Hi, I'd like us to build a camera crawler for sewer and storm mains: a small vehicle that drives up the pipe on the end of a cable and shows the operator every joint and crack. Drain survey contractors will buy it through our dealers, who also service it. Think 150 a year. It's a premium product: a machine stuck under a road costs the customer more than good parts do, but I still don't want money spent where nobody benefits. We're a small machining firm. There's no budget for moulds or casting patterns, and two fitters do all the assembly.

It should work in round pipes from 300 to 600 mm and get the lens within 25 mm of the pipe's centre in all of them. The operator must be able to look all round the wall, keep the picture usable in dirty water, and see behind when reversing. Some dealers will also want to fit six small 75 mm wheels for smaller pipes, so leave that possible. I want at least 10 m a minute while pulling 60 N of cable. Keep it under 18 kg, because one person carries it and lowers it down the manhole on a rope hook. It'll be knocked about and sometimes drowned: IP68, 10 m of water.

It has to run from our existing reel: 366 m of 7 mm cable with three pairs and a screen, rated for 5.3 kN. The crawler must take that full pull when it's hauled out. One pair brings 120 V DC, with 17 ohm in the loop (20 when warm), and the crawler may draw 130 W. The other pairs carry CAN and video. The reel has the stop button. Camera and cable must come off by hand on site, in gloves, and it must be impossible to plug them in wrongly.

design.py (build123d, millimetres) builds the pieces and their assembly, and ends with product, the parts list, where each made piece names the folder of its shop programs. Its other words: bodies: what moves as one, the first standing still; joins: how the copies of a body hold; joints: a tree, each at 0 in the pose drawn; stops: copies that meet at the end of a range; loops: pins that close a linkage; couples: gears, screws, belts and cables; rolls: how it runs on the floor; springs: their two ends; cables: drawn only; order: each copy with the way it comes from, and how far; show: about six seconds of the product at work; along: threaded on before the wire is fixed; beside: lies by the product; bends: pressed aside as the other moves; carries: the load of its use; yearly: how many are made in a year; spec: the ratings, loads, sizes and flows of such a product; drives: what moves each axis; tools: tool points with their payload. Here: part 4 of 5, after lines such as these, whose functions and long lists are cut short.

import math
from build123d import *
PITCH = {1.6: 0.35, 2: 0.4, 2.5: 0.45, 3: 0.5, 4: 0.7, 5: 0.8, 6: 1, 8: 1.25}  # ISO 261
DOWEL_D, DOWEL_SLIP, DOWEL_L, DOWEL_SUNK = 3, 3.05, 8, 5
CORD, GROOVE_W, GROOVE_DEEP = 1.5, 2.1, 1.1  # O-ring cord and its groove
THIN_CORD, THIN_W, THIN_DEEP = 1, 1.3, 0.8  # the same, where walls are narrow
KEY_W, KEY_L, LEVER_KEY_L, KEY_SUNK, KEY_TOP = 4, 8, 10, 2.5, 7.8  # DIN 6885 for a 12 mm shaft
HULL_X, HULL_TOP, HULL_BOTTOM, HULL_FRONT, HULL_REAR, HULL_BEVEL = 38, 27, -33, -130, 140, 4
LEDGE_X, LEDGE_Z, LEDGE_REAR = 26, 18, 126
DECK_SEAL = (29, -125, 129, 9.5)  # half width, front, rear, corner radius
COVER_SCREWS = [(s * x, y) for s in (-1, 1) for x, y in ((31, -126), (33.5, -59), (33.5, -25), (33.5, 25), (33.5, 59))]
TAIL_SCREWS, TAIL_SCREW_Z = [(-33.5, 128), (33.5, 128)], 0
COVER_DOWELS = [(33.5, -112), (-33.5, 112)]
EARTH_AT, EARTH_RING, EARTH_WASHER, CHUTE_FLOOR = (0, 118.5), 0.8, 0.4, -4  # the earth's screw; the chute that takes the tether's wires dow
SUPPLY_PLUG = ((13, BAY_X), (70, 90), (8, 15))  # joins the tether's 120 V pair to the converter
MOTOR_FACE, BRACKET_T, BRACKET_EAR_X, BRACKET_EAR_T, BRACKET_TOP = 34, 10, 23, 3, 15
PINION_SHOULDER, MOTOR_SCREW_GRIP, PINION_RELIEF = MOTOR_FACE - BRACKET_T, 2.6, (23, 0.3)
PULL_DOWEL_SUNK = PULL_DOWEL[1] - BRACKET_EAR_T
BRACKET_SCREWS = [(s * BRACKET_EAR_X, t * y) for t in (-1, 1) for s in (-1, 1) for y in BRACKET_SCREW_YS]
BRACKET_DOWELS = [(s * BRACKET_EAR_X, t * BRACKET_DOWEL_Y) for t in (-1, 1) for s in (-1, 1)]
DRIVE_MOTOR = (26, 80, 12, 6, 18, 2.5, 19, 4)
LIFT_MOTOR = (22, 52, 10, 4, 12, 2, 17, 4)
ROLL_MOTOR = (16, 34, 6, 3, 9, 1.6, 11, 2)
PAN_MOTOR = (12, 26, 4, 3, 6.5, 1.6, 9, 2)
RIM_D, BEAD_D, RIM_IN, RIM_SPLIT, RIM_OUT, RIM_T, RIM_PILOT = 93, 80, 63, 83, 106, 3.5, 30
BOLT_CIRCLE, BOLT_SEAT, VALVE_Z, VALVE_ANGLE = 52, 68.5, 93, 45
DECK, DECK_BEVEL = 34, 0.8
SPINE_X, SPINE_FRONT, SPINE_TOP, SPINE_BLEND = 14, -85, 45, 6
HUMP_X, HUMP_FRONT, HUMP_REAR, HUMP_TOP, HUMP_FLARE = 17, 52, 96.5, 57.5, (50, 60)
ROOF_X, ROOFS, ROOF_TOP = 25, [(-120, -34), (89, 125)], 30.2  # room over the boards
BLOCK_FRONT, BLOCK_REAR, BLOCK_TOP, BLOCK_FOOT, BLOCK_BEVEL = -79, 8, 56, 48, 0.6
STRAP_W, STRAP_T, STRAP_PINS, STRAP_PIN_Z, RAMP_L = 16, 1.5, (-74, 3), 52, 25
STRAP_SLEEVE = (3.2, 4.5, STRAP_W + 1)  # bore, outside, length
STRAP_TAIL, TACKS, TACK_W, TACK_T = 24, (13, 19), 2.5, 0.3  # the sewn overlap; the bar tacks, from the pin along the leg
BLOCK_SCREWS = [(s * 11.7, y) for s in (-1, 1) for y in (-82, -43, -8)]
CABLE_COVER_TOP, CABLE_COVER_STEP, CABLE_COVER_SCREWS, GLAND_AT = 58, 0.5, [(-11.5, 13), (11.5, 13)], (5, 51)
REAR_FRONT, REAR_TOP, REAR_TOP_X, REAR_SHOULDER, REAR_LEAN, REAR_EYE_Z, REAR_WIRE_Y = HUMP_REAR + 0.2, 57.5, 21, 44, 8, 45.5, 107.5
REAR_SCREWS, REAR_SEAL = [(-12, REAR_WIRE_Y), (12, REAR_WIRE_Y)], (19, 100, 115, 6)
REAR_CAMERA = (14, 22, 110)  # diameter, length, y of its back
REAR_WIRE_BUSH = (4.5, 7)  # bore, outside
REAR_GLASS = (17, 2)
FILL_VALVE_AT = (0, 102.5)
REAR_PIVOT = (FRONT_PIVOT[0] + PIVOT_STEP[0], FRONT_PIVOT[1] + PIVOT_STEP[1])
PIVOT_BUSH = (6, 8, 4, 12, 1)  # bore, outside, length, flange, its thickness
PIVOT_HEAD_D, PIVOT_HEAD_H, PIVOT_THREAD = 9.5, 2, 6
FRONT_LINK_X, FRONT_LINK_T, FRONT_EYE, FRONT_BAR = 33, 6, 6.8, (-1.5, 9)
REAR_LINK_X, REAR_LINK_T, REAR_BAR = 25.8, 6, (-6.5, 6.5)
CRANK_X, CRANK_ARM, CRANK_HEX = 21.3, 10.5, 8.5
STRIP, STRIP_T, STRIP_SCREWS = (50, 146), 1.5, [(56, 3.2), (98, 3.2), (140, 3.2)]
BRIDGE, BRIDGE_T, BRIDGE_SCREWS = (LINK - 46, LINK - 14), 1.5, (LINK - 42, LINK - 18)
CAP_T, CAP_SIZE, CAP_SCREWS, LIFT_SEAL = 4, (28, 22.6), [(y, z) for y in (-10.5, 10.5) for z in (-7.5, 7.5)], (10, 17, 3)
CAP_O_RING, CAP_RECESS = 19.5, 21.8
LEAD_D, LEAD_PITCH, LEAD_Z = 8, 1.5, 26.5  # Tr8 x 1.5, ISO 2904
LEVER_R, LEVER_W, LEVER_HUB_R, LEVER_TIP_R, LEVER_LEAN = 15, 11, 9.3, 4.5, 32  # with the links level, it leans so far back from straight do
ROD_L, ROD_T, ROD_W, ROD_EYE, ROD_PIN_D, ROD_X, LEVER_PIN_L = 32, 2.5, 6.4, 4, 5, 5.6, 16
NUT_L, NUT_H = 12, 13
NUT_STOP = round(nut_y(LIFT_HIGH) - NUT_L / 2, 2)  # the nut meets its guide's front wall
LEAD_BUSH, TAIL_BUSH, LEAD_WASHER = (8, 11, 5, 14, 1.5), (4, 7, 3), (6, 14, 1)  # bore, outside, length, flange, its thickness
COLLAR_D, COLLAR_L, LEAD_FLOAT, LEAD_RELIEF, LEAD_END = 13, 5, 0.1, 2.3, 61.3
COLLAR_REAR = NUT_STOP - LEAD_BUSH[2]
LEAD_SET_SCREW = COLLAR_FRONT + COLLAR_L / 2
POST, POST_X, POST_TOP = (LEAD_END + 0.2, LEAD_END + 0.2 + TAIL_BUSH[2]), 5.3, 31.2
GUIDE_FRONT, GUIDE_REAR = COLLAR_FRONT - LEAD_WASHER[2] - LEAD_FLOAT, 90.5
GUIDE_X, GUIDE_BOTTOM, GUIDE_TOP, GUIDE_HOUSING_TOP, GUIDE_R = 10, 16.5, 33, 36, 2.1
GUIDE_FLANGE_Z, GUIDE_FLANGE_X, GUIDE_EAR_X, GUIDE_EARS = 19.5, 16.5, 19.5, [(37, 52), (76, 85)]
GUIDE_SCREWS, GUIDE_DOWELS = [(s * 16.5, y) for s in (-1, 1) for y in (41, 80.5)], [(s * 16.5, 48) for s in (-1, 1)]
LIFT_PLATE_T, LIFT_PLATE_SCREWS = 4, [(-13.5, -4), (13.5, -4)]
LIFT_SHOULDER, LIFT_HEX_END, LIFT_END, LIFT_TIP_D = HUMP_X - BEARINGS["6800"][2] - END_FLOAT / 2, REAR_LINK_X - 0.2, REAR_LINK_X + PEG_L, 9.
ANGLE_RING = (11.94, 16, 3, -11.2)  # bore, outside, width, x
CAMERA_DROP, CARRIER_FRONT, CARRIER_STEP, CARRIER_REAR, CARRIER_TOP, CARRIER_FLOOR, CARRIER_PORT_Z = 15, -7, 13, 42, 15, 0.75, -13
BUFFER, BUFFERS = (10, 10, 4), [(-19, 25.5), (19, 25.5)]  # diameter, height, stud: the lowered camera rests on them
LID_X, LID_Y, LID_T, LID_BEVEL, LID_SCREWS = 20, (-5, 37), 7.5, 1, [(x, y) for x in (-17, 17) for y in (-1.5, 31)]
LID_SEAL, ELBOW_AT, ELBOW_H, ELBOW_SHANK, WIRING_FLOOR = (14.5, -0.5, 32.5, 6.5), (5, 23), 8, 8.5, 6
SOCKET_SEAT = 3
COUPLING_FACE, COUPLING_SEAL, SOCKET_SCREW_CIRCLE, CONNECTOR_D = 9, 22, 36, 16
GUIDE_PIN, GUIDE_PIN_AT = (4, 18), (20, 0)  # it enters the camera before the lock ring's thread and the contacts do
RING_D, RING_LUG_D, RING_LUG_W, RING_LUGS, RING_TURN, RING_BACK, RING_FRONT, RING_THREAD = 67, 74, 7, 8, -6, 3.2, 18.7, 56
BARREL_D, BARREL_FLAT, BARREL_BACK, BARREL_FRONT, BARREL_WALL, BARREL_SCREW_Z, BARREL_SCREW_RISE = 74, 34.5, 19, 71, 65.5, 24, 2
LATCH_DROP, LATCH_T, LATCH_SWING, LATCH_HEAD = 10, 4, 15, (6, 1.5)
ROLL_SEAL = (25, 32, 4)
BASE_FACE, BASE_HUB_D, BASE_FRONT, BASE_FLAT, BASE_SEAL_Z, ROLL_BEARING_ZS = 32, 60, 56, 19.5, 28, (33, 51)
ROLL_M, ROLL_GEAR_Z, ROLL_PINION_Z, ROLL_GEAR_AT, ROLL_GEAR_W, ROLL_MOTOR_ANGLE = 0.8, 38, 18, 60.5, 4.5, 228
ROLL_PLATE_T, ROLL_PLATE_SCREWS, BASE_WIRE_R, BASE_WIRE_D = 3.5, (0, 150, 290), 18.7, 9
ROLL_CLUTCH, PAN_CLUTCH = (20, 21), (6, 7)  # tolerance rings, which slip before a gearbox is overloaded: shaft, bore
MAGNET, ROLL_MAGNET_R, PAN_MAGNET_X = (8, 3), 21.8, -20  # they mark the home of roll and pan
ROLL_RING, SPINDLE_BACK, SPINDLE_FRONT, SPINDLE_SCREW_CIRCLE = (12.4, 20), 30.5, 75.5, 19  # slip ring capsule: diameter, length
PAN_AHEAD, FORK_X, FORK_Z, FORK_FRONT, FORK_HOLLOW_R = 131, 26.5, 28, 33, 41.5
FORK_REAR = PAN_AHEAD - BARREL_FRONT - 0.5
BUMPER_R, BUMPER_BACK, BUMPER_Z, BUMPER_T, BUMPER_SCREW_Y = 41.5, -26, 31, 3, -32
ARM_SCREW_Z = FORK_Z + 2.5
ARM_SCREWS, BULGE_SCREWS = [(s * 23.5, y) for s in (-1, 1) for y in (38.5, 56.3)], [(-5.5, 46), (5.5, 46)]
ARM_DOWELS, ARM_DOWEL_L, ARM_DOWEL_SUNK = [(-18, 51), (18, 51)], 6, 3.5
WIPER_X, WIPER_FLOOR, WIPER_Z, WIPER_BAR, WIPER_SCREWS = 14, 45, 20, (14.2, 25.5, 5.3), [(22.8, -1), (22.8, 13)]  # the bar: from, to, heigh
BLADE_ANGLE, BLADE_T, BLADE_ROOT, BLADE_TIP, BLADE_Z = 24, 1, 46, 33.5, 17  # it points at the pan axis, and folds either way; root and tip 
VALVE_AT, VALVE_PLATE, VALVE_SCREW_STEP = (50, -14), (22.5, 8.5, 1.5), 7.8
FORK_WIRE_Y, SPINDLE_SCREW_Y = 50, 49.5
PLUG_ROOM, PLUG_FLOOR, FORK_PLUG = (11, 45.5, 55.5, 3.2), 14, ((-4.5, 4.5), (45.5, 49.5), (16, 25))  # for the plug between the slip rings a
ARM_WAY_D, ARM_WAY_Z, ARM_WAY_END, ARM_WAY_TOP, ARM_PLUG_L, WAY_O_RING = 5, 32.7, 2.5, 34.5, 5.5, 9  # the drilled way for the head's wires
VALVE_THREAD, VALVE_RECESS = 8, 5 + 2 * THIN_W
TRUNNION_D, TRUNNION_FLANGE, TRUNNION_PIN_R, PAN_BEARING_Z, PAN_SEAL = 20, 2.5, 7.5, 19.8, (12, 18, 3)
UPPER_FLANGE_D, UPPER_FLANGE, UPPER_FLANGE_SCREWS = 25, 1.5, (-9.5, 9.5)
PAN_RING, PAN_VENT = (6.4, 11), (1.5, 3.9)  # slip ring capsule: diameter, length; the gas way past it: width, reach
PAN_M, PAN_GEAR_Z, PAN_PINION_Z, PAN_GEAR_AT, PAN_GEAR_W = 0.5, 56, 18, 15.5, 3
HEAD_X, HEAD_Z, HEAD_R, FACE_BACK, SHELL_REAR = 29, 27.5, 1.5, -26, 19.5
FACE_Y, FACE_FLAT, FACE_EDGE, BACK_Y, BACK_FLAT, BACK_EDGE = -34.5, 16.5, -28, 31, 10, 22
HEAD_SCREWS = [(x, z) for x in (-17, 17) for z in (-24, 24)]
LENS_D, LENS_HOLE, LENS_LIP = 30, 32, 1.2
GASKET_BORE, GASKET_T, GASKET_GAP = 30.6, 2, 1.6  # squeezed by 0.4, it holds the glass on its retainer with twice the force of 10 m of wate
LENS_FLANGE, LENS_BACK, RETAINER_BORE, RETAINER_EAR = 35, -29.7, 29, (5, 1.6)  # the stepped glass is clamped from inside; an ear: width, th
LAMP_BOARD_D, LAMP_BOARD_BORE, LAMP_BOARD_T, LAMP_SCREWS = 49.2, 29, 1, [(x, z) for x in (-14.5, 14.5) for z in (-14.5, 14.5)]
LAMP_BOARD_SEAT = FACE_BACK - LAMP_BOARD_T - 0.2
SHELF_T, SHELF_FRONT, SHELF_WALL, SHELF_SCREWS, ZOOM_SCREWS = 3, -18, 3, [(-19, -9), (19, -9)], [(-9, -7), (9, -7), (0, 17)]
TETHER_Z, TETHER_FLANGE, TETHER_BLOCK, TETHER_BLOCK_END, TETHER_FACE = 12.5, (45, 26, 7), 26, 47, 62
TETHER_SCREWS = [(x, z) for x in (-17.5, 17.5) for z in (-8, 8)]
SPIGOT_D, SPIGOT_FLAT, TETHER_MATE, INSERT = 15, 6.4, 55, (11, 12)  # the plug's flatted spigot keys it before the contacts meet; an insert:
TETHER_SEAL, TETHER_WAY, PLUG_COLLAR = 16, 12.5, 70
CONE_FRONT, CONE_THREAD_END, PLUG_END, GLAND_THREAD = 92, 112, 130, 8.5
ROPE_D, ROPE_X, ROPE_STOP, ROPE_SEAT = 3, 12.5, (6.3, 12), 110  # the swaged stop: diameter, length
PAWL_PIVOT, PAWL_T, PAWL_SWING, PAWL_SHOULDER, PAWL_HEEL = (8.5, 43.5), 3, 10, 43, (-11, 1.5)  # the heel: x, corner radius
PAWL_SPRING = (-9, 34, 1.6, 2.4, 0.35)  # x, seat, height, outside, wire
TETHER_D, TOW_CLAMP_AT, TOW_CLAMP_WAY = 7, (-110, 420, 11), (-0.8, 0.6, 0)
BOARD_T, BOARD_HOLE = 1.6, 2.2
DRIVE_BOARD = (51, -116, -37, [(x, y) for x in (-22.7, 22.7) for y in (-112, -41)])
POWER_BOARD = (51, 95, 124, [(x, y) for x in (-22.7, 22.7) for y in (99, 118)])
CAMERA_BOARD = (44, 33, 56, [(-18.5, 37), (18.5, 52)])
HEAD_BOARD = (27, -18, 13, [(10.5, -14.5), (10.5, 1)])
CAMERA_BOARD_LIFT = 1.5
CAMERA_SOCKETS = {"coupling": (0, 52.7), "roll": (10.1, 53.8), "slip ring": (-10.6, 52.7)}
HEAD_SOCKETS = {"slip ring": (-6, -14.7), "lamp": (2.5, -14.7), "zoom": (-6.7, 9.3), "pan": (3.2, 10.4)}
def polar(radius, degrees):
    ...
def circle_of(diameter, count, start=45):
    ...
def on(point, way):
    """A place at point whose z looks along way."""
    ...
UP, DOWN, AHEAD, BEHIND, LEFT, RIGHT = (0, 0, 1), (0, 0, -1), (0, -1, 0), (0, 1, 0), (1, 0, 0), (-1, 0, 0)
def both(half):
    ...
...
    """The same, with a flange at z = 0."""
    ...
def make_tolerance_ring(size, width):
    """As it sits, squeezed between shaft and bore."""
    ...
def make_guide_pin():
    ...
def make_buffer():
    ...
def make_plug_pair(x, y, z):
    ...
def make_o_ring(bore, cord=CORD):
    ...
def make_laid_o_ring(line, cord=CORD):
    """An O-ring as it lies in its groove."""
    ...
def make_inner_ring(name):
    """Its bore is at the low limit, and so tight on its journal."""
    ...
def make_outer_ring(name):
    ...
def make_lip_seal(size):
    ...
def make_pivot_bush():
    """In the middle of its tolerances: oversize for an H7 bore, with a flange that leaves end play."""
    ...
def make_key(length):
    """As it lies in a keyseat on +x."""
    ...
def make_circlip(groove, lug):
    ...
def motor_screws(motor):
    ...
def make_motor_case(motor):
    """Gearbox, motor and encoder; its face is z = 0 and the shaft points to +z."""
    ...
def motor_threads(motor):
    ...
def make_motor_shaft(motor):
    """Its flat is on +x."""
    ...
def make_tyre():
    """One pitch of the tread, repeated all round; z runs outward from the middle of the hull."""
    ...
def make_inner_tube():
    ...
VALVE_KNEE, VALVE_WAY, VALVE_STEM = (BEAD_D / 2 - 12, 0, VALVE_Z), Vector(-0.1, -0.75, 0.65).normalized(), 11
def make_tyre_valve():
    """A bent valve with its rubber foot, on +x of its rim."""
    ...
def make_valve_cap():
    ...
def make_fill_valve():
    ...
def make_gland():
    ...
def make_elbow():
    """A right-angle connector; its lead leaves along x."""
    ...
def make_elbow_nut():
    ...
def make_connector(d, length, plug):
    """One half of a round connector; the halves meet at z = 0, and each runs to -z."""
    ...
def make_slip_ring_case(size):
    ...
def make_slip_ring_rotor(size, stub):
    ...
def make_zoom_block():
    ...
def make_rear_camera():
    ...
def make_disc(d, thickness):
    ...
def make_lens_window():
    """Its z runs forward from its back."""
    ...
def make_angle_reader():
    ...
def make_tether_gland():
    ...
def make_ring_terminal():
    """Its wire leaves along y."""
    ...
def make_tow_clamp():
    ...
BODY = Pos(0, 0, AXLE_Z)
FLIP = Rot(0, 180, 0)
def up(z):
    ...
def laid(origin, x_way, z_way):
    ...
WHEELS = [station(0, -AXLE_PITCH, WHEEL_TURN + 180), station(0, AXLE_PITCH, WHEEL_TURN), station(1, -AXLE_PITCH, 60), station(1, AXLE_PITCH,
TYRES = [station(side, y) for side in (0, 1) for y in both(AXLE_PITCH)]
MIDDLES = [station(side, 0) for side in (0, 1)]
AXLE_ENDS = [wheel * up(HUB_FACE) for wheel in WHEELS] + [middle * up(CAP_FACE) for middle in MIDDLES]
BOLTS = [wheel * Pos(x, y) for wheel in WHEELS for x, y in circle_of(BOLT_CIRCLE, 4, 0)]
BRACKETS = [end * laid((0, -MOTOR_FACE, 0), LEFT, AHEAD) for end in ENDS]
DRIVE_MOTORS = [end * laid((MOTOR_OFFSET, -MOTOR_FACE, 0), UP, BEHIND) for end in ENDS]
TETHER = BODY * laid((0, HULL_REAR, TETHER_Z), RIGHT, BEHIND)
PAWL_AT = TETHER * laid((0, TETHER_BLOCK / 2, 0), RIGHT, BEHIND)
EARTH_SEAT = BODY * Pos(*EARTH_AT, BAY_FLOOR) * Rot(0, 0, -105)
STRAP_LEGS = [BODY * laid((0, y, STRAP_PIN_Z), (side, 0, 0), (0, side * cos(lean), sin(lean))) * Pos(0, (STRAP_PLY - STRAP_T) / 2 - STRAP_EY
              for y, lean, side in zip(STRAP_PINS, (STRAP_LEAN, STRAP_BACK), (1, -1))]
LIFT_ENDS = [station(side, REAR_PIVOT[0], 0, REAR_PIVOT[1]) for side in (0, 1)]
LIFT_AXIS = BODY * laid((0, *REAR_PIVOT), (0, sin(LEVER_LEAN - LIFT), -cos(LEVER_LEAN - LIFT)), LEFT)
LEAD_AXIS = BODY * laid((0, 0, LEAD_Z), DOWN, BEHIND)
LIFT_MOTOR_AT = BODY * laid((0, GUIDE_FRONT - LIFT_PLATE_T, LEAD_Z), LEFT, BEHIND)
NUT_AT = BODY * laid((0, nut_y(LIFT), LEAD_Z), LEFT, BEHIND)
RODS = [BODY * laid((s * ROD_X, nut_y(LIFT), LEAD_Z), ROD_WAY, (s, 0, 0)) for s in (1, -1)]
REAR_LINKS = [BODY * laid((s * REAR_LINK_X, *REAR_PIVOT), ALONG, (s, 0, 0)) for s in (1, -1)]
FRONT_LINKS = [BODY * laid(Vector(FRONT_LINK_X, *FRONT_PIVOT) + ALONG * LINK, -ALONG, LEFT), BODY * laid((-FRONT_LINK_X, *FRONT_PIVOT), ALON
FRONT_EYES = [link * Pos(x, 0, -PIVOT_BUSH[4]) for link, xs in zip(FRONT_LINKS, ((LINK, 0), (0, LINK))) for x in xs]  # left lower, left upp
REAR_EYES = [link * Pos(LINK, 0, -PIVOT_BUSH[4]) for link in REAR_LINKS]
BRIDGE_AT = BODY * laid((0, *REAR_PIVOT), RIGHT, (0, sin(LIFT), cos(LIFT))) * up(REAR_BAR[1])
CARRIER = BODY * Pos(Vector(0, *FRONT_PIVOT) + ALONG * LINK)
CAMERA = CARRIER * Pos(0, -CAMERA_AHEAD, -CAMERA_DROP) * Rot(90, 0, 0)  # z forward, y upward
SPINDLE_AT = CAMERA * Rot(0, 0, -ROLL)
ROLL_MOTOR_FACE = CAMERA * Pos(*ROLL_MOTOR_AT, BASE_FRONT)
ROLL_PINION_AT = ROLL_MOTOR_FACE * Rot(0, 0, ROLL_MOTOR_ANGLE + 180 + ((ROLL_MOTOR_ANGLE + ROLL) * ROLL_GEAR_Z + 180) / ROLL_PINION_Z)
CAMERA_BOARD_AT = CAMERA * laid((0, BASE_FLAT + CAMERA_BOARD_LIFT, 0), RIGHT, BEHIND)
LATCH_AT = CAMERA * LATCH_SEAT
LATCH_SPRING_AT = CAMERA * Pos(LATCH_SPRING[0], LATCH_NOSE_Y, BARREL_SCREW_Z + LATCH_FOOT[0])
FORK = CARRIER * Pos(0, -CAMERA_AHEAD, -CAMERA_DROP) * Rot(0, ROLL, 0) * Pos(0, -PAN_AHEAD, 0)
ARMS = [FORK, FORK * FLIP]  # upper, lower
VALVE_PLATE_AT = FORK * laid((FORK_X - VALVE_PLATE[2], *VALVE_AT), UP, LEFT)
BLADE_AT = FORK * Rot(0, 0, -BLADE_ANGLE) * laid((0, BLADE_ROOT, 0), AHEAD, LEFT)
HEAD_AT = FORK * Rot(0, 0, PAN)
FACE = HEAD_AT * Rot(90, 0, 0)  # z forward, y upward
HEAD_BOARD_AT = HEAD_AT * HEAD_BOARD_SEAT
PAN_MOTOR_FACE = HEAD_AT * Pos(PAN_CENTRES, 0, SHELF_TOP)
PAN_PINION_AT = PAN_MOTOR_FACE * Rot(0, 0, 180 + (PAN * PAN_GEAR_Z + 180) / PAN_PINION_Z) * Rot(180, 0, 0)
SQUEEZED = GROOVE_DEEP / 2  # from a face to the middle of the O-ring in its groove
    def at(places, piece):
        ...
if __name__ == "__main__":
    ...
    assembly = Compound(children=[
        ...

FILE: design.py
        BODY * make_plug_pair(*SUPPLY_PLUG),  # Supply plug-1
        EARTH_SEAT * make_ring_terminal(),  # Earth terminal-1
        EARTH_SEAT * up(EARTH_RING) * make_tube(3.2, 6, EARTH_WASHER),  # Earth washer-1
        EARTH_SEAT * up(EARTH_RING + EARTH_WASHER) * make_button_screw(3, 6),  # Earth screw-1
        *at(BRACKETS, make_motor_bracket()),  # Motor bracket
        *at(DRIVE_MOTORS, make_motor_case(DRIVE_MOTOR)),  # Drive motor
        *at(DRIVE_MOTORS, make_motor_shaft(DRIVE_MOTOR)),  # Drive motor shaft
        *at([motor * Pos(x, y, MOTOR_SCREW_GRIP) for motor in DRIVE_MOTORS for x, y in motor_screws(DRIVE_MOTOR)], make_countersunk_screw(2.5, 6)),  # Drive motor screw

        *at([BODY * Pos(x, y, LEDGE_Z + BRACKET_EAR_T) for x, y in BRACKET_SCREWS], make_button_screw(3, 10)),  # Bracket screw
        *at([BODY * Pos(x, y, LEDGE_Z - PULL_DOWEL_SUNK) for x, y in BRACKET_DOWELS], make_pull_dowel()),  # Bracket dowel
        *at([BODY * Pos(x, y, HULL_TOP - DOWEL_SUNK) for x, y in COVER_DOWELS], make_dowel(DOWEL_D, DOWEL_L)),  # Cover dowel
        BODY * up(LEDGE_Z) * make_drive_board(),  # Drive board-1
        BODY * up(LEDGE_Z) * make_power_board(),  # Power board-1
        *at([BODY * Pos(x, y, LEDGE_Z + BOARD_T) for x, y in DRIVE_BOARD[3] + POWER_BOARD[3]], make_cap_screw(2, 6)),  # Board screw
        *at(WHEELS, make_hub()),  # Wheel hub
        *at(WHEELS, make_rim()),  # Rim
        *at(TYRES, make_tyre()),  # Tyre
        *at(TYRES, make_inner_tube()),  # Inner tube
        *at([bolt * up(BOLT_SEAT) * FLIP for bolt in BOLTS], make_cap_screw(5, 30)),  # Rim bolt
        *at([bolt * up(RIM_SPLIT + RIM_T) for bolt in BOLTS], make_lock_nut()),  # Rim nut
        *at([wheel * Rot(0, 0, VALVE_ANGLE) for wheel in WHEELS], make_tyre_valve()),  # Tyre valve
        *at([wheel * Rot(0, 0, VALVE_ANGLE) * on(Vector(VALVE_KNEE) + VALVE_WAY * VALVE_STEM, VALVE_WAY) for wheel in WHEELS], make_valve_cap()),  # Valve cap
        *at(MIDDLES, make_axle_cap()),  # Axle cap
        *at(AXLE_ENDS, make_tube(6.4, 18, 1.6)),  # Axle washer
        *at([end * up(1.6) for end in AXLE_ENDS], make_button_screw(6, 12)),  # Axle screw
        BODY * make_top_cover(),  # Top cover-1
        BODY * up(HULL_TOP - SQUEEZED) * make_laid_o_ring(track(*DECK_SEAL)),  # Deck O-ring-1
        *at([BODY * Pos(x, y, DECK - 3.2) for x, y in COVER_SCREWS], make_cap_screw(3, 10)),  # Cover screw
        *at([BODY * on((x, y, TAIL_SCREW_Z), DOWN) for x, y in TAIL_SCREWS], make_cap_screw(3, 40)),  # Tail screw
        BODY * Pos(0, REAR_WIRE_Y, ROOF_TOP) * make_tube(REAR_WIRE_BUSH[0], REAR_WIRE_BUSH[1] + 0.2, DECK - ROOF_TOP),  # Wire bush-1
        BODY * make_rear_block(),  # Rear block-1
        BODY * up(DECK + SQUEEZED) * make_laid_o_ring(track(*REAR_SEAL)),  # Rear block O-ring-1
        *at([BODY * on((x, y, ROOF_TOP), DOWN) for x, y in REAR_SCREWS], make_cap_screw(3, 10)),  # Rear block screw
        BODY * on((0, REAR_CAMERA[2], REAR_EYE_Z), BEHIND) * make_rear_camera(),  # Rear camera-1
        BODY * on((0, REAR_CAMERA[2] + REAR_CAMERA[1], REAR_EYE_Z), BEHIND) * make_disc(*REAR_GLASS),  # Rear window-1
        VALVE_PLATE_AT * up(-THIN_DEEP / 2) * make_o_ring(5, THIN_CORD),  # Valve O-ring-1
        *at([BODY * Pos(*FILL_VALVE_AT, REAR_TOP), VALVE_PLATE_AT * up(VALVE_PLATE[2]) * Rot(0, 0, 50)], make_fill_valve()),  # Fill valve
        BODY * make_strap_block(),  # Strap block-1
        *at([BODY * Pos(x, y, BLOCK_FOOT) for x, y in BLOCK_SCREWS], make_cap_screw(2.5, 8)),  # Strap block screw
        BODY * make_strap(),  # Strap-1
        *at([leg * up(along) for leg in STRAP_LEGS for along in TACKS], make_bar_tack()),  # Bar tack
        BODY * make_reflective_tape(),  # Reflective tape-1
        *at([BODY * on((-STRAP_SLEEVE[2] / 2, y, STRAP_PIN_Z), LEFT) for y in STRAP_PINS], make_tube(*STRAP_SLEEVE)),  # Strap sleeve
        *at([BODY * on((1 - SPINE_X, y, STRAP_PIN_Z), RIGHT) for y in STRAP_PINS], make_countersunk_screw(3, 25)),  # Strap screw
        BODY * make_cable_cover(),  # Cable cover-1
        *at([BODY * Pos(x, y, BLOCK_FOOT) for x, y in CABLE_COVER_SCREWS], make_cap_screw(2, 6)),  # Cable cover screw
        BODY * laid((GLAND_AT[0], HUMP_FRONT, GLAND_AT[1]), LEFT, AHEAD) * make_gland(),  # Cable gland-1
        TETHER * make_tether_socket(),  # Tether socket-1
        TETHER * up(-3.05) * make_o_ring(13.5),  # Tether spigot O-ring-1
        TETHER * up(TETHER_FACE - SQUEEZED) * make_o_ring(TETHER_SEAL),  # Tether face O-ring-1
        *at([TETHER * Pos(x, y, TETHER_FLANGE[2]) for x, y in TETHER_SCREWS], make_cap_screw(5, 16)),  # Tether socket screw
        TETHER * up(TETHER_MATE) * make_connector(*INSERT, True),  # Tether receptacle-1
        TETHER * up(TETHER_MATE) * FLIP * make_connector(*INSERT, False),  # Tether insert-1
        TETHER * make_tether_plug(),  # Tether plug-1
        TETHER * make_tether_nut(),  # Tether nut-1
        TETHER * make_tether_cone(),  # Tether cone-1
        *at([TETHER * Pos(x, 0, ROPE_SEAT - ROPE_STOP[1]) for x in both(ROPE_X)], make_tube(ROPE_D, *ROPE_STOP)),  # Rope stop
        TETHER * up(PLUG_END) * make_tether_gland(),  # Tether gland-1
        on(TOW_CLAMP_AT, TOW_CLAMP_WAY) * make_tow_clamp(),  # Tow clamp-1
        PAWL_AT * up(0.1) * make_pawl(),  # Pawl-1
        PAWL_AT * on(PAWL_SPRING[:3], BEHIND) * make_pawl_spring(),  # Pawl spring-1
        PAWL_AT * Pos(*PAWL_PIVOT) * make_shoulder_screw(3, 4, 4, PAWL_T + 0.2, (6, 1.5)),  # Pawl screw-1
        LIFT_AXIS * make_lift_shaft(),  # Lift shaft-1
        LIFT_AXIS * make_lift_lever(),  # Lift lever-1
        LIFT_AXIS * Pos(LEVER_R, 0, -LEVER_PIN_L / 2) * make_dowel(ROD_PIN_D, LEVER_PIN_L),  # Lever pin-1
        LIFT_AXIS * make_key(LEVER_KEY_L),  # Lever key-1
        LIFT_AXIS * up(-LEVER_W / 2 - 1) * make_circlip(11.5, 3.4),  # Lever circlip-1
        LIFT_AXIS * up(ANGLE_RING[3]) * make_tube(*ANGLE_RING[:3]),  # Angle ring-1
        BODY * Pos(0, REAR_PIVOT[0], GUIDE_TOP) * make_angle_reader(),  # Angle reader-1
        *at([end * up(LIFT_SHOULDER) for end in LIFT_ENDS], make_inner_ring("6800")),  # Lift bearing inner
        *at([end * up(LIFT_SHOULDER) for end in LIFT_ENDS], make_outer_ring("6800")),  # Lift bearing outer
        *at([end * up(HUMP_X - THIN_DEEP / 2) for end in LIFT_ENDS], make_o_ring(CAP_O_RING, THIN_CORD)),  # Cap O-ring
        *at([end * up(HUMP_X) for end in LIFT_ENDS], make_bearing_cap()),  # Bearing cap
        *at([end * up(HUMP_X + CAP_T - LIFT_SEAL[2]) for end in LIFT_ENDS], make_lip_seal(LIFT_SEAL)),  # Lift seal
        *at([end * Pos(z, y, HUMP_X + CAP_T - 0.9) for end in LIFT_ENDS for y, z in CAP_SCREWS], make_countersunk_screw(2.5, 6)),  # Bearing cap screw
        BODY * make_nut_guide(),  # Nut guide-1
        *at([BODY * on((x, y, GUIDE_FLANGE_Z), DOWN) for x, y in GUIDE_SCREWS], make_cap_screw(2.5, 12)),  # Guide screw
        *at([BODY * Pos(x, y, HULL_TOP - DOWEL_SUNK) for x, y in GUIDE_DOWELS], make_dowel(DOWEL_D, DOWEL_L)),  # Guide dowel
        LEAD_AXIS * make_lead_screw(),  # Lead screw-1
        LEAD_AXIS * on((LIFT_MOTOR[3] / 2 + 3.5, 0, LEAD_SET_SCREW), LEFT) * make_set_screw(3, 4),  # Collar set screw-1
        LEAD_AXIS * up(GUIDE_FRONT) * make_tube(*LEAD_WASHER),  # Thrust washer-1
        LEAD_AXIS * up(COLLAR_REAR) * make_flanged_bush(LEAD_BUSH),  # Collar bush-1
        LEAD_AXIS * up(POST[0]) * make_bush(TAIL_BUSH),  # Tail bush-1
        NUT_AT * make_lead_nut(),  # Lead nut-1
        *at(RODS, make_lift_rod()),  # Lift rod
        LIFT_MOTOR_AT * make_lift_motor_plate(),  # Lift motor plate-1
        *at([LIFT_MOTOR_AT * Pos(x, -z) * FLIP for x, z in LIFT_PLATE_SCREWS], make_cap_screw(3, 10)),  # Lift plate screw
        LIFT_MOTOR_AT * make_motor_case(LIFT_MOTOR),  # Lift motor-1
        LEAD_AXIS * up(GUIDE_FRONT - LIFT_PLATE_T) * make_motor_shaft(LIFT_MOTOR),  # Lift motor shaft-1
        *at([LIFT_MOTOR_AT * Pos(x, y, LIFT_PLATE_T - 0.2) for x, y in motor_screws(LIFT_MOTOR)], make_countersunk_screw(2, 6)),  # Lift motor screw
        *at([link * up(CRANK_X - REAR_LINK_X) for link in REAR_LINKS], make_crank()),  # Crank
        REAR_LINKS[0] * make_left_rear_link(),  # Left rear link-1
        REAR_LINKS[1] * make_right_rear_link(),  # Right rear link-1
        *at([link * up(REAR_LINK_T) for link in REAR_LINKS], make_button_screw(4, 10)),  # Link centre screw
        *at([link * Pos(CRANK_ARM, 0, REAR_LINK_T) for link in REAR_LINKS], make_button_screw(5, 10)),  # Crank screw
        REAR_LINKS[0] * up(-STRIP_T) * make_groove_cover(),  # Groove cover-1
        *at([REAR_LINKS[0] * on((x, -y, -STRIP_T), DOWN) for x, y in STRIP_SCREWS], make_countersunk_screw(2, 5)),  # Groove cover screw
        BRIDGE_AT * make_link_bridge(),  # Link bridge-1
        *at([BRIDGE_AT * Pos(s * (REAR_LINK_X + REAR_LINK_T / 2), y, BRIDGE_T) for s in (-1, 1) for y in BRIDGE_SCREWS], make_button_screw(2.5, 5)),  # Bridge screw
        *at(FRONT_LINKS, make_front_link()),  # Front link
        *at(FRONT_EYES + REAR_EYES, make_pivot_bush()),  # Pivot bush
        *at(FRONT_EYES + REAR_EYES, make_shoulder_screw(4, PIVOT_THREAD - 1, PIVOT_BUSH[0], PIVOT_BUSH[4] + FRONT_LINK_T - PIVOT_HEAD_H, (PIVOT_HEAD_D, PIVOT_HEAD_H))),  # Pivot screw
        CARRIER * make_carrier(),  # Carrier-1
        CARRIER * laid((*ELBOW_AT, CARRIER_FLOOR), BEHIND, DOWN) * make_elbow(),  # Lead connector-1
        CARRIER * Pos(*ELBOW_AT, WIRING_FLOOR) * make_elbow_nut(),  # Connector nut-1
        *at([CARRIER * on((x, y, CARRIER_FLOOR), DOWN) for x, y in BUFFERS], make_buffer()),  # Buffer
        CARRIER * up(CARRIER_TOP) * make_carrier_lid(),  # Carrier lid-1
        CARRIER * up(CARRIER_TOP - SQUEEZED) * make_laid_o_ring(track(*LID_SEAL)),  # Lid O-ring-1
        *at([CARRIER * Pos(x, y, CARRIER_TOP + 3) for x, y in LID_SCREWS], make_cap_screw(2.5, 8)),  # Lid screw
        CAMERA * make_camera_socket(),  # Camera socket-1
        CAMERA * up(SOCKET_SEAT - SQUEEZED) * make_o_ring(27),  # Carrier O-ring-1
        CAMERA * up(COUPLING_FACE - SQUEEZED) * make_o_ring(COUPLING_SEAL),  # Coupling O-ring-1
        *at([CAMERA * Pos(x, y, COUPLING_FACE - 0.2) for x, y in circle_of(SOCKET_SCREW_CIRCLE, 4)], make_countersunk_screw(3, 12)),  # Camera socket screw
        CAMERA * Pos(*GUIDE_PIN_AT, SOCKET_SEAT) * make_guide_pin(),  # Clocking pin-1
        CAMERA * up(COUPLING_FACE) * make_connector(CONNECTOR_D, 10, False),  # Camera receptacle-1
        CAMERA * up(COUPLING_FACE) * FLIP * make_connector(CONNECTOR_D, 10, True),  # Camera insert-1
        CAMERA * make_lock_ring(),  # Lock ring-1
        CAMERA * make_camera_base(),  # Camera base-1
        CAMERA * up(BASE_SEAL_Z + GROOVE_W / 2) * make_o_ring(62.5),  # Barrel O-ring-1
        CAMERA * make_barrel(),  # Barrel-1
        *at([CAMERA * screw for screw in BARREL_SCREWS], make_cross_screw(2, 8)),  # Barrel screw
        LATCH_AT * up(0.1) * make_ring_pawl(),  # Ring pawl-1
        LATCH_SPRING_AT * make_ring_pawl_spring(),  # Ring pawl spring-1
        LATCH_AT * make_shoulder_screw(3, 7, 4, LATCH_T - LATCH_HEAD[1] + 0.2, LATCH_HEAD),  # Ring pawl screw-1
        CAMERA * up(BARREL_FRONT - 4.2) * make_lip_seal(ROLL_SEAL),  # Roll seal-1
        CAMERA_BOARD_AT * make_camera_board(),  # Camera board-1
        *at([CAMERA_BOARD_AT * Pos(x, y, -CAMERA_BOARD_LIFT) for x, y in CAMERA_BOARD[3]], make_tube(2.2, 4, CAMERA_BOARD_LIFT)),  # Board spacer
        *at([CAMERA_BOARD_AT * Pos(x, y, BOARD_T) for x, y in CAMERA_BOARD[3]], make_cap_screw(2, 8)),  # Camera board screw
        SPINDLE_AT * make_roll_spindle(),  # Roll spindle-1
        SPINDLE_AT * up(ROLL_GEAR_AT) * make_roll_gear(),  # Roll gear-1
        SPINDLE_AT * up(ROLL_GEAR_AT + 0.25) * make_tolerance_ring(ROLL_CLUTCH, ROLL_GEAR_W - 0.5),  # Roll clutch-1
        *at([CAMERA * up(z) for z in ROLL_BEARING_ZS], make_inner_ring("6803")),  # Roll bearing inner
        *at([CAMERA * up(z) for z in ROLL_BEARING_ZS], make_outer_ring("6803")),  # Roll bearing outer
        CAMERA * up(ROLL_BEARING_ZS[0] + 5) * make_roll_spacer(),  # Roll spacer-1
        SPINDLE_AT * up(ROLL_BEARING_ZS[0] - 1) * make_circlip(16.2, 3.8),  # Spindle circlip-1
        SPINDLE_AT * up(SPINDLE_BACK) * make_slip_ring_case(ROLL_RING),  # Roll slip ring-1
        CAMERA * up(SPINDLE_BACK) * make_slip_ring_rotor(ROLL_RING, 4),  # Roll slip ring core-1
        SPINDLE_AT * up(SPINDLE_FRONT - SQUEEZED) * make_o_ring(10),  # Spindle O-ring-1
        CAMERA * up(BASE_FRONT) * make_roll_motor_plate(),  # Roll motor plate-1
        *at([CAMERA * Pos(*polar(22, a), BASE_FRONT + ROLL_PLATE_T) for a in ROLL_PLATE_SCREWS], make_cap_screw(3, 10)),  # Roll plate screw
        ROLL_MOTOR_FACE * Rot(0, 0, ROLL_MOTOR_ANGLE) * make_motor_case(ROLL_MOTOR),  # Roll motor-1
        ROLL_PINION_AT * make_motor_shaft(ROLL_MOTOR),  # Roll motor shaft-1
        *at([CAMERA * Pos(x, y, BASE_FRONT + ROLL_PLATE_T - 1.7) for x, y in ROLL_MOTOR_SCREWS], make_cap_screw(1.6, 4)),  # Roll motor screw
        ROLL_PINION_AT * up(ROLL_GEAR_AT - BASE_FRONT) * make_roll_pinion(),  # Roll pinion-1
        FORK * make_fork_base(),  # Fork base-1
        *at([FORK * on((x, SPINDLE_SCREW_Y, z), AHEAD) for x, z in circle_of(SPINDLE_SCREW_CIRCLE, 4)], make_cap_screw(3, 12)),  # Spindle screw
        FORK * make_plug_pair(*FORK_PLUG),  # Fork plug-1
        *at([FORK * on((0, FORK_REAR, ROLL_MAGNET_R), AHEAD), FORK * Pos(PAN_MAGNET_X, 0, FORK_Z)], make_disc(*MAGNET)),  # Home magnet
        *at([arm * Pos(x, y, FORK_Z - ARM_DOWEL_SUNK) for arm in ARMS for x, y in ARM_DOWELS], make_dowel(DOWEL_D, ARM_DOWEL_L)),  # Arm dowel
        VALVE_PLATE_AT * make_valve_plate(),  # Valve plate-1
        *at([VALVE_PLATE_AT * Pos(x, 0, VALVE_PLATE[2]) for x in both(VALVE_SCREW_STEP)], make_countersunk_screw(2, 5)),  # Valve plate screw
        FORK * laid((0, WIPER_FLOOR, 0), LEFT, AHEAD) * make_wiper_bar(),  # Wiper bar-1
        BLADE_AT * up(-BLADE_T / 2) * make_wiper_blade(),  # Wiper blade-1
        *at([FORK * on((x, WIPER_FLOOR - WIPER_BAR[2], z), AHEAD) for x, z in WIPER_SCREWS], make_countersunk_screw(2, 8)),  # Wiper screw
        ARMS[0] * make_upper_arm(),  # Upper arm-1
        ARMS[1] * make_lower_arm(),  # Lower arm-1
        ARMS[0] * on((0, FORK_REAR, ARM_WAY_Z), AHEAD) * make_disc(ARM_WAY_D - 0.05, ARM_PLUG_L),  # Arm plug-1
        FORK * up(FORK_Z - THIN_DEEP / 2) * make_laid_o_ring(plug_room_seal(), THIN_CORD),  # Plug room O-ring-1
        FORK * up(FORK_Z + UPPER_FLANGE - THIN_DEEP / 2) * make_o_ring(WAY_O_RING, THIN_CORD),  # Wire way O-ring-1

        *at([arm * Pos(x, y, ARM_SCREW_Z) for arm in ARMS for x, y in ARM_SCREWS], make_cap_screw(2.5, 8)),  # Arm screw
        *at([ARMS[1] * Pos(x, y, FORK_Z + 6.5) for x, y in BULGE_SCREWS], make_cap_screw(3, 12)),  # Arm root screw
        *at([arm * up(BUMPER_Z) for arm in ARMS], make_bumper()),  # Bumper
        *at([arm * Pos(0, BUMPER_SCREW_Y, BUMPER_Z + 5.1) for arm in ARMS], make_countersunk_screw(2.5, 8)),  # Bumper screw
        ARMS[0] * make_upper_trunnion(),  # Upper trunnion-1
        ARMS[1] * make_lower_trunnion(),  # Lower trunnion-1
        *at([ARMS[0] * on((x, 0, FORK_Z), DOWN) for x in UPPER_FLANGE_SCREWS], make_countersunk_screw(2, 5)),  # Trunnion screw
        ARMS[1] * Pos(0, -TRUNNION_PIN_R, FORK_Z) * make_spring_pin(2, 5),  # Trunnion pin-1
        *at([arm * up(PAN_BEARING_Z) for arm in ARMS], make_inner_ring("6700")),  # Pan bearing inner
        *at([arm * up(PAN_BEARING_Z) for arm in ARMS], make_outer_ring("6700")),  # Pan bearing outer
        *at([arm * up(HEAD_Z - PAN_SEAL[2]) for arm in ARMS], make_lip_seal(PAN_SEAL)),  # Pan seal
        ARMS[0] * up(19.5) * make_slip_ring_case(PAN_RING),  # Pan slip ring-1
        HEAD_AT * up(19.5) * make_slip_ring_rotor(PAN_RING, 2),  # Pan slip ring core-1
        ARMS[1] * up(PAN_GEAR_AT) * make_pan_gear(),  # Pan gear-1
        ARMS[1] * up(PAN_GEAR_AT) * make_tolerance_ring(PAN_CLUTCH, PAN_GEAR_W),  # Pan clutch-1
        HEAD_AT * make_head_shell(),  # Head shell-1
        HEAD_AT * make_face_plate(),  # Face plate-1
        HEAD_AT * make_head_back(),  # Head back-1
        *at([FACE * up(-y) for y in (FACE_BACK + THIN_DEEP / 2, SHELL_REAR - THIN_DEEP / 2)], make_laid_o_ring(head_seal(), THIN_CORD)),  # Head O-ring
        *at([FACE * Pos(x, z, -FACE_Y - 2.9) for x, z in HEAD_SCREWS] + [HEAD_AT * on((x, SHELL_REAR + 5, z), BEHIND) for x, z in HEAD_SCREWS], make_cap_screw(2.5, 10)),  # Head screw
        FACE * up(-FACE_Y - LENS_LIP - (GASKET_T + GASKET_GAP) / 2) * make_lens_gasket(),  # Lens gasket-1
        FACE * up(-LENS_BACK) * make_lens_window(),  # Lens window-1
        FACE * up(-LAMP_BOARD_SEAT) * make_lens_retainer(),  # Lens retainer-1
        *at([HEAD_AT, HEAD_AT * FLIP], make_lamp_window()),  # Lamp window
        *at([HEAD_AT, HEAD_AT * FLIP], make_wing_window()),  # Wing window
        FACE * up(0.2 - FACE_BACK) * make_lamp_board(),  # Lamp board-1
        *at([FACE * Pos(x, z, 0.2 - FACE_BACK) * FLIP for x, z in LAMP_SCREWS], make_cap_screw(2, 5)),  # Lamp board screw
        HEAD_AT * make_head_shelf(),  # Head shelf-1
        *at([HEAD_AT * on((x, SHELL_REAR - SHELF_WALL, z), AHEAD) for x, z in SHELF_SCREWS], make_cap_screw(2.5, 6)),  # Shelf screw
        HEAD_BOARD_AT * make_head_board(),  # Head board-1
        *at([HEAD_BOARD_AT * Pos(x, y, BOARD_T) for x, y in HEAD_BOARD[3]], make_cap_screw(2, 5)),  # Head board screw
        HEAD_AT * make_zoom_block(),  # Zoom block-1
        *at([HEAD_AT * on((x, y, SHELF_TOP - SHELF_T), DOWN) for x, y in ZOOM_SCREWS], make_countersunk_screw(2, 6)),  # Zoom block screw
        PAN_MOTOR_FACE * Rot(180, 0, 0) * make_motor_case(PAN_MOTOR),  # Pan motor-1
        PAN_PINION_AT * make_motor_shaft(PAN_MOTOR),  # Pan motor shaft-1
        *at([HEAD_AT * on((x, y, SHELF_TOP - 1.3), DOWN) for x, y in PAN_MOTOR_SCREWS], make_cap_screw(1.6, 3)),  # Pan motor screw
        PAN_PINION_AT * up(PAN_GEAR_AT + SHELF_TOP) * make_pan_pinion(),  # Pan pinion-1
    ])


# ======== Product

BRASS, STAINLESS, ALUMINIUM, ACETAL = "brass C360", "stainless steel 303", "aluminium 6061-T6", "acetal (POM)"
HARDENABLE = "stainless steel 420"
RED, BLACK = "#8f1230 anodised aluminium", "#17181b anodised aluminium"


def made(material, finish, *names, **words):
    return {name: {"folder": name.lower().replace(" ", "_"), "material": material, "finish": finish, **words} for name in names}


def bought(what, *names, finish="stainless steel", **words):
    return {name: {"bought": what, "finish": finish, **words} for name in names}


def rubber(what, *names, **words):
    return bought(what, *names, finish="black rubber", material="rubber NBR", **words)


def bearing(size, name):
    what = {"6700": "thin-section ball bearing 6700, open, greased, 10 x 15 x 3", "3803": "double-row angular contact ball bearing 3803, 17 x 26 x 7"}.get(size, f"BEARING {size}")
    return bought(what, f"{name} inner", f"{name} outer", finish="steel")


def gear_motor(what, name, motor, grams):
    return {**bought(what, name, finish="steel", grams=grams, threads=motor_threads(motor)), **bought(what, f"{name} shaft", finish="steel")}


def thread(male, d, pitch, start, end):
    return [{"male": male, "d": d, "pitch": pitch, "from": [0, 0, start], "to": [0, 0, end]}]


def cross_thread(d, start, end):
    return [{"male": False, "d": d, "pitch": PITCH[d], "from": list(start), "to": list(end)}]


def one(*names):
    return [f"{name}-1" for name in names]


def some(name, *numbers):
    return [f"{name}-{k}" for k in numbers]


def every(name, count):
    return some(name, *range(1, count + 1))


def nth(k, *names):
    return [f"{name}-{k}" for name in names]


def point(place, *local):
    return [round(v, 3) for v in (place * Pos(*local)).position]


def way(place, local=UP):
    return [round(v, 6) for v in (place * Pos(local)).position - place.position]


def put(copies, side, travel, **words):
    return {"put": [copies] if isinstance(copies, str) else copies, "from": list(side), "travel": travel, **words}


def led(copies, *path):
    return {"put": [copies] if isinstance(copies, str) else copies, "path": [[round(v, 3) for v in move] for move in path]}


def group(name, first, *steps):
    return {"group": name, "steps": [{"put": [first]}, *steps]}


def rings(name, *numbers):
    return some(f"{name} outer", *numbers) + some(f"{name} inner", *numbers)


def run(body, place, *stations):
    """A cable's way on one body, as rows of (point, direction) about a place."""
    return [[body, point(place, *at), way(place, Vector(heading).normalized())] for at, heading in stations]


def cable(d, finish, *runs):
    return {"d": d, "finish": finish, "through": sum(runs, [])}


def from_tether(x, y):
    """From the receptacle through the socket into the hull."""
    return run("hull", TETHER, ((x, y, TETHER_MATE - INSERT[1]), DOWN), ((x, y, -10), DOWN))


def mouth(socket, facing, reach, z):
    return Vector(*socket, z) + Vector(facing) * reach


def to_camera_board(x, socket):
    """Under the board to its front edge, and back over that into a socket."""
    end, top = -CAMERA_SOCKETS[socket][0], BASE_FLAT + CAMERA_BOARD_LIFT + BOARD_T + 1.5
    return ((x, BASE_WIRE_R + 1.3, BASE_FRONT + 2), UP), (((x + end) / 2, top - 1.5, BASE_FRONT + 7.5), (end - x, 5, 0)), ((end, top, BASE_FRONT), DOWN)


def head_socket(socket, facing):
    return run("head", HEAD_BOARD_AT, (mouth(HEAD_SOCKETS[socket], facing, 2.5, BOARD_T + 1.5), back(facing)))


PIECES = {
    **made(BRASS, "brass", "Hull", "Roll pinion", "Pan gear", "Pan pinion"),
    **made(STAINLESS, "stainless steel", "Side plate", "Axle cap", "Top cover", "Rear block", "Strap block", "Bearing cap",
           "Front link", "Left rear link", "Right rear link", "Roll spacer", "Roll gear", "Ring pawl"),
    # Where a seal runs, these are hardened and plunge-ground
    **made(HARDENABLE, "stainless steel", "Axle", "Drive axle", "Lift shaft", "Roll spindle", "Upper trunnion", "Lower trunnion"),
    **made(HARDENABLE, "stainless steel", "Idler pin"),
    **made(HARDENABLE, "stainless steel", "Crank"),
    **made(HARDENABLE, "stainless steel", "Tether plug", threads=thread(True, 16, 1, CONE_FRONT + 3, PLUG_END) + thread(False, 12, 1.5, PLUG_END, PLUG_END - GLAND_THREAD)),
    **made(HARDENABLE, "stainless steel", "Tether socket", threads=thread(True, 24, 1.5, 50, TETHER_FACE)),
    **made(STAINLESS, "stainless steel", "Tether nut", threads=thread(False, 24, 1.5, 50, TETHER_FACE + 0.5)),
    **made("stainless steel 304", "stainless steel", "Groove cover", "Converter bar", "Pawl spring", "Ring pawl spring"),
    **made("case-hardening steel 16MnCr5", "steel", "Axle gear", "Idler gear"),
    **made("alloy steel 42CrMo4", "steel", "Lift lever", "Lift rod"),
    **made("alloy steel 42CrMo4", "steel", "Lead screw", threads=thread(True, LEAD_D, LEAD_PITCH, NUT_STOP + LEAD_RELIEF, LEAD_END)),
    **made("phosphor bronze", "bronze", "Lead nut", threads=thread(False, LEAD_D, LEAD_PITCH, -NUT_L / 2, NUT_L / 2)),
    **made(ALUMINIUM, "aluminium", "Motor bracket", "Wheel hub", "Rim", "Nut guide", "Lift motor plate", "Carrier lid", "Camera socket", "Barrel", "Roll motor plate",
           "Upper arm", "Lower arm", "Face plate", "Lens retainer", "Head shelf"),
    **made(ALUMINIUM, "aluminium", "Camera base", threads=thread(True, RING_THREAD, 1.5, COUPLING_FACE, 16)),
    **made(ALUMINIUM, RED, "Carrier", "Link bridge", "Fork base", "Valve plate", "Head shell", "Head back", "Pawl"),
    **made(ALUMINIUM, BLACK, "Wiper bar"),
    **made(ALUMINIUM, BLACK, "Lock ring", threads=thread(False, RING_THREAD, 1.5, 9.1, RING_FRONT)),
    **made(ALUMINIUM, BLACK, "Tether cone", threads=thread(False, 16, 1, CONE_FRONT, CONE_THREAD_END)),
    **made(ACETAL, "black plastic", "Cable cover", "Bumper"),
    **made("acrylic", "clear", "Lamp window", "Wing window"),
    **made("rubber NBR", "black rubber", "Wiper blade", flexible=True),
    **made("silicone", "#a82a20 rubber", "Lens gasket"),
    **made("fabric", "#22262b fabric", "Strap"),  # aramid webbing
    **made("FR4", "green plastic", "Drive board", "Power board", "Camera board", "Head board", "Lamp board"),
    # Screws are stainless and go in with threadlocker; the axle screws are tightened to 4 N m
    **bought("ISO4762 M1.6x3", "Pan motor screw"),
    **bought("ISO4762 M1.6x4", "Roll motor screw"),
    **bought("ISO4762 M2x5", "Lamp board screw", "Head board screw"),
    **bought("ISO4762 M2x6", "Board screw", "Cable cover screw"),
    **bought("ISO4762 M2x8", "Camera board screw"),
    **bought("ISO4762 M2.5x6", "Shelf screw"),
    **bought("ISO4762 M2.5x8", "Arm screw", "Strap block screw", "Lid screw"),
    **bought("ISO4762 M2.5x10", "Head screw"),
    **bought("ISO4762 M2.5x12", "Guide screw"),
    **bought("ISO4762 M3x8", "Side plate screw"),
    **bought("ISO4762 M3x10", "Cover screw", "Rear block screw", "Lift plate screw", "Roll plate screw"),
    **bought("ISO4762 M3x12", "Spindle screw", "Arm root screw"),
    **bought("ISO4762 M3x40", "Tail screw"),
    **bought("ISO4762 M5x16", "Tether socket screw"),  # grade A4-80
    **bought("ISO4762 M5x30", "Rim bolt"),
    **bought("ISO7380 M2.5x5", "Bridge screw"),
    **bought("ISO7380 M3x6", "Converter screw", "Earth screw"),
    **bought("ISO7380 M3x8", "Resistor screw"),
    **bought("ISO7380 M3x10", "Bracket screw"),
    **bought("ISO7380 M4x10", "Link centre screw"),
    **bought("ISO7380 M5x10", "Crank screw"),
    **bought("ISO7380 M6x12", "Axle screw"),
    **bought("ISO10642 M2x5", "Valve plate screw", "Groove cover screw", "Trunnion screw"),
    **bought("ISO10642 M2x6", "Lift motor screw", "Zoom block screw"),
    **bought("ISO10642 M2x8", "Wiper screw"),
    **bought("cross-recessed countersunk screw ISO 7046 M2 x 8, stainless", "Barrel screw", threads=thread(True, 2, PITCH[2], -0.9, -8)),
    **bought("ISO10642 M2.5x6", "Bearing cap screw", "Drive motor screw"),
    **bought("ISO10642 M2.5x8", "Bumper screw"),
    **bought("ISO10642 M3x12", "Camera socket screw"),
    **bought("ISO10642 M3x25", "Strap screw"),
    **bought("ISO4026 M3x4", "Collar set screw"),
    **bought("ISO7040 M5", "Rim nut"),
    **bought("serrated lock washer 3.2 x 6 x 0.4, stainless", "Earth washer"),
    **bought("bare ring terminal M3, tinned", "Earth terminal", finish="tin", material="copper"),
    **bought("large or penny washer ISO7093 M6, 18 x 1.6, stainless", "Axle washer"),
    **bought("ISO2338 3x6", "Arm dowel"),
    **bought("ISO2338 3x8", "Cover dowel", "Guide dowel"),
    **bought("ISO2338 5x16", "Lever pin"),
    **bought("pull dowel 4 m6 x 10 with an M2.5 thread and an air flat, stainless", "Bracket dowel"),
    **bought("slotted spring pin ISO 8752 3 x 16, spring steel, 6.3 kN in double shear", "Crown pin", finish="blackened steel"),
    **bought("locating pin 4 x 18 with a tapered nose, stainless", "Clocking pin"),
    **bought("slotted spring pin ISO 8752 2 x 5, stainless", "Trunnion pin"),
    **bought("low-head shoulder screw 6 x 5, M4, stainless, with locking patch", "Pivot screw", threads=thread(True, 4, PITCH[4], 0, 1 - PIVOT_THREAD)),
    **bought("low-head shoulder screw 4 x 3.2, M3, stainless, with locking patch", "Pawl screw", threads=thread(True, 3, PITCH[3], 0, -4)),
    **bought("low-head shoulder screw 4 x 2.7, M3, stainless, with locking patch", "Ring pawl screw", threads=thread(True, 3, PITCH[3], 0, -7)),
    **bought("parallel key 4 x 4 x 8 with round ends, to DIN 6885", "Axle key", finish="steel"),
    **bought("parallel key 4 x 4 x 10 with round ends, to DIN 6885", "Lever key", finish="steel"),
    **bought("shaft circlip DIN 471 12 x 1, groove 11.5 x 1.1", "Axle circlip", "Lever circlip", finish="blackened steel", flexible=True),
    **bought("shaft circlip DIN 471 17 x 1, groove 16.2 x 1.1", "Spindle circlip", finish="blackened steel", flexible=True),
    **bought("spacer sleeve 2.2 x 4 x 1.5, nylon", "Board spacer", finish="white plastic", material="PA6"),
    **bought("spacer sleeve 3.2 x 4.5 x 17, hard-drawn stainless", "Strap sleeve"),
    **bought("blanking plug 5 x 5.5, aluminium", "Arm plug", finish="aluminium", material=ALUMINIUM),
    **bought("sintered bronze bush 10 x 14 x 10", "Idler bush", finish="bronze", material="sintered bronze"),
    **bought("sintered bronze flanged bush 8 x 11 x 5, flange 14 x 1.5", "Collar bush", finish="bronze", material="sintered bronze"),
    **bought("sintered bronze bush 4 x 7 x 3", "Tail bush", finish="bronze", material="sintered bronze"),
    **bought("sintered bronze thrust washer 6 x 14 x 1", "Thrust washer", finish="bronze", material="sintered bronze"),
    **bought("tolerance ring 20 x 21 x 4, stainless, slips at 1.2 N m", "Roll clutch"),
    **bought("tolerance ring 6 x 7 x 3, stainless, slips at 0.7 N m", "Pan clutch"),
    **bought("MAGNET 8x3", "Home magnet"),
    **bought("polymer flange bearing 6 x 8 x 4, for use under water", "Pivot bush", finish="dark grey plastic", material="PA6"),
    **bearing("6900", "Hull bearing"), **bearing("6901", "Plate bearing"), **bearing("6800", "Lift bearing"), **bearing("3803", "Pinion bearing"),
    **bearing("6803", "Roll bearing"), **bearing("6700", "Pan bearing"),
    **rubber("rotary shaft seal 12 x 20 x 4, double lip, nbr", "Axle seal"),
    **rubber("rotary shaft seal 10 x 17 x 3, double lip, nbr", "Lift seal"),
    **rubber("rotary shaft seal 25 x 32 x 4, double lip, nbr", "Roll seal"),
    **rubber("rotary shaft seal 12 x 18 x 3, double lip, nbr", "Pan seal"),
    **rubber("O-ring 165 x 1.5, nbr, laid in its groove", "Side O-ring"),
    **rubber("O-ring 190 x 1.5, nbr, laid in its groove", "Deck O-ring"),
    **rubber("O-ring 29 x 1.5, nbr, laid in its groove", "Rear block O-ring"),
    **rubber("O-ring 34 x 1.5, nbr, laid in its groove", "Lid O-ring"),
    **rubber("O-ring 58 x 1, nbr, laid in its groove", "Head O-ring"),
    **rubber("O-ring 20.5 x 1, nbr, laid in its groove", "Plug room O-ring"),
    **rubber("ORING 19.5x1", "Cap O-ring"),
    **rubber("ORING 9x1", "Wire way O-ring"),
    **rubber("ORING 5x1", "Valve O-ring"),
    **rubber("ORING 13.5x1.5", "Tether spigot O-ring"),
    **rubber("ORING 16x1.5", "Tether face O-ring"),
    **rubber("ORING 27x1.5", "Carrier O-ring"),
    **rubber("ORING 22x1.5", "Coupling O-ring"),
    **rubber("ORING 62.5x1.5", "Barrel O-ring"),
    **rubber("ORING 10x1.5", "Spindle O-ring"),
    **rubber("grommet sleeve for a 7 mm hole, nbr", "Wire bush"),
    **rubber("rubber buffer 10 x 10 with an M4 stud, nbr", "Buffer", threads=thread(True, BUFFER[2], PITCH[4], 0, -BUFFER[2])),
    **bought("thermal gap pad 23 x 58 x 2, silicone, 3 W/m K, adhesive on both faces", "Gap pad", finish="grey rubber", material="silicone"),
    **bought("bar tack of 42 stitches in bonded polyester thread, Tex 135", "Bar tack", finish="#d8d8d0 fabric", material="fabric"),
    **bought("sew-on reflective tape, 7 wide", "Reflective tape", finish="#c9c6bd fabric", material="fabric"),
    **bought("pneumatic tyre 6 x 2, knobbed, with inner tube", "Tyre", "Inner tube", finish="black rubber", material="rubber NR"),
    **bought("bent Schrader valve with cap", "Tyre valve", finish="brass", material="brass"),
    **bought("bent Schrader valve with cap", "Valve cap", finish="black plastic", material="PP"),
    **bought("bevel gear, module 1.5, 30 teeth, hardened steel", "Bevel crown", finish="steel"),
    **bought("bevel gear, module 1.5, 15 teeth, hardened steel, with D bore and ground hub", "Bevel pinion", finish="steel"),
    **gear_motor("planetary gear motor 26 mm, 36 V 20 W, 138:1, 61 rpm, 2.8 N m at 51 rpm, with encoder", "Drive motor", DRIVE_MOTOR, 220),
    **gear_motor("planetary gear motor 22 mm, 36 V 15 W, 104:1, 100 rpm, 0.7 N m, with encoder", "Lift motor", LIFT_MOTOR, 130),
    **gear_motor("planetary gear motor 16 mm, 12 V 2 W, 20 rpm, 0.4 N m, with encoder", "Roll motor", ROLL_MOTOR, 36),
    **gear_motor("micro gear motor 12 mm, 12 V 1 W, 30 rpm, 0.15 N m, with encoder", "Pan motor", PAN_MOTOR, 11),
    **bought("isolated DC-DC converter, eighth brick, 43 to 160 V in, 36 V 200 W out, with input fuse and leads", "Converter", finish="black plastic", grams=45),
    **bought("thick-film power resistor 47 ohm 50 W, TO-220 with insulated base and leads", "Braking resistor", finish="black plastic", grams=3),
    **bought("magnetic angle ring 12 x 16 x 3", "Angle ring", finish="dark grey plastic", grams=2),
    **bought("Hall angle sensor, 5 V, potted", "Angle reader", finish="black plastic", grams=1),
    **bought("capsule slip ring 12.4 mm, 6 ways, 2 A", "Roll slip ring", "Roll slip ring core", finish="black plastic", material="PC"),
    **bought("capsule slip ring 6.4 mm, 6 ways, 1 A", "Pan slip ring", "Pan slip ring core", finish="black plastic", material="PC"),
    **bought("zoom camera block 1920 x 1080, 12 V 3 W", "Zoom block", finish="black plastic", grams=45,
             threads=[t for x, y in ZOOM_SCREWS for t in cross_thread(2, (x, y, SHELF_TOP), (x, y, SHELF_TOP + 4))]),
    **bought("bullet camera 14 mm with LEDs, 12 V 1 W", "Rear camera", finish="black plastic", grams=8),
    **bought("stepped glass window 35 / 30 x 4.8", "Lens window", finish="clear", material="glass"),
    **bought("glass window 17 x 2", "Rear window", finish="clear", material="glass"),
    **bought("round connector insert 11 mm, 7 pins, 250 V 5 A", "Tether receptacle", finish="black plastic", material="PBT-GF30"),
    **bought("round connector insert 11 mm, 7 shrouded sockets, 250 V 5 A", "Tether insert", finish="black plastic", material="PBT-GF30"),
    **bought("round connector insert 16 mm, 6 sockets, 3 A", "Camera receptacle", finish="black plastic", material="PBT-GF30"),
    **bought("round connector insert 16 mm, 6 pins, 3 A", "Camera insert", finish="black plastic", material="PBT-GF30"),
    **bought("right-angle bulkhead connector M8 x 1 with seal, 6 poles, 2 A", "Lead connector", finish="black plastic", grams=6, threads=thread(True, 8, 1, 0, -ELBOW_SHANK)),
    **bought("panel nut M8 x 1, 10 across flats, stainless", "Connector nut", threads=thread(False, 8, 1, 0, 2.5)),
    **bought("keyed wire-to-wire plug and socket, 2 poles, 250 V 5 A", "Supply plug", finish="black plastic", material="PA6"),
    **bought("keyed wire-to-wire plug and socket, 6 poles, 1 A", "Fork plug", finish="white plastic", material="PA6"),
    **bought("cable gland M8 x 1 with seal, stainless", "Cable gland", threads=thread(True, 8, 1, 0, -5)),
    **bought("cable gland M12 x 1.5 with seal and bend guard, for 7 mm cable", "Tether gland", finish="black plastic", material="PA6", threads=thread(True, 12, 1.5, 0, -6.5)),
    **bought("gas fill valve M5 with seal, stainless", "Fill valve", threads=thread(True, 5, PITCH[5], 0, -VALVE_THREAD)),
    **bought("towing clamp for 7 mm cable, stainless", "Tow clamp"),
    **bought("swaged stop for 3 mm wire rope, stainless", "Rope stop"),
}

AXLE_NAMES = ["left drive", "left rear wheel", "right drive", "right rear wheel", "left middle axle", "right middle axle"]
IDLER_NAMES = ["left front idler", "left rear idler", "right front idler", "right rear idler"]
PINION_NAMES = ["left pinion", "right pinion"]
ROD_NAMES = ["left rod", "right rod"]
AXLE_COPIES = every("Axle", 4) + every("Drive axle", 2)
SIDE_AXLES = [(1, 2, 5), (3, 4, 6)]


def four(name, k):
    return some(name, *range(4 * k - 3, 4 * k + 1))


def axle_body(k):
    shaft = [AXLE_COPIES[k - 1], *nth(k, "Axle gear", "Axle key", "Axle circlip", "Hull bearing inner", "Plate bearing inner", "Axle washer", "Axle screw")]
    if k > 4:
        return shaft + nth(k - 4, "Bevel crown", "Crown pin", "Axle cap")
    return shaft + nth(k, "Wheel hub", "Rim", "Tyre", "Inner tube", "Tyre valve", "Valve cap") + four("Rim bolt", k) + four("Rim nut", k)


BODIES = {
    "hull": ["Hull-1"],
    **{name: axle_body(k) for k, name in enumerate(AXLE_NAMES, 1)},
    **{name: nth(k, "Idler gear", "Idler bush") for k, name in enumerate(IDLER_NAMES, 1)},
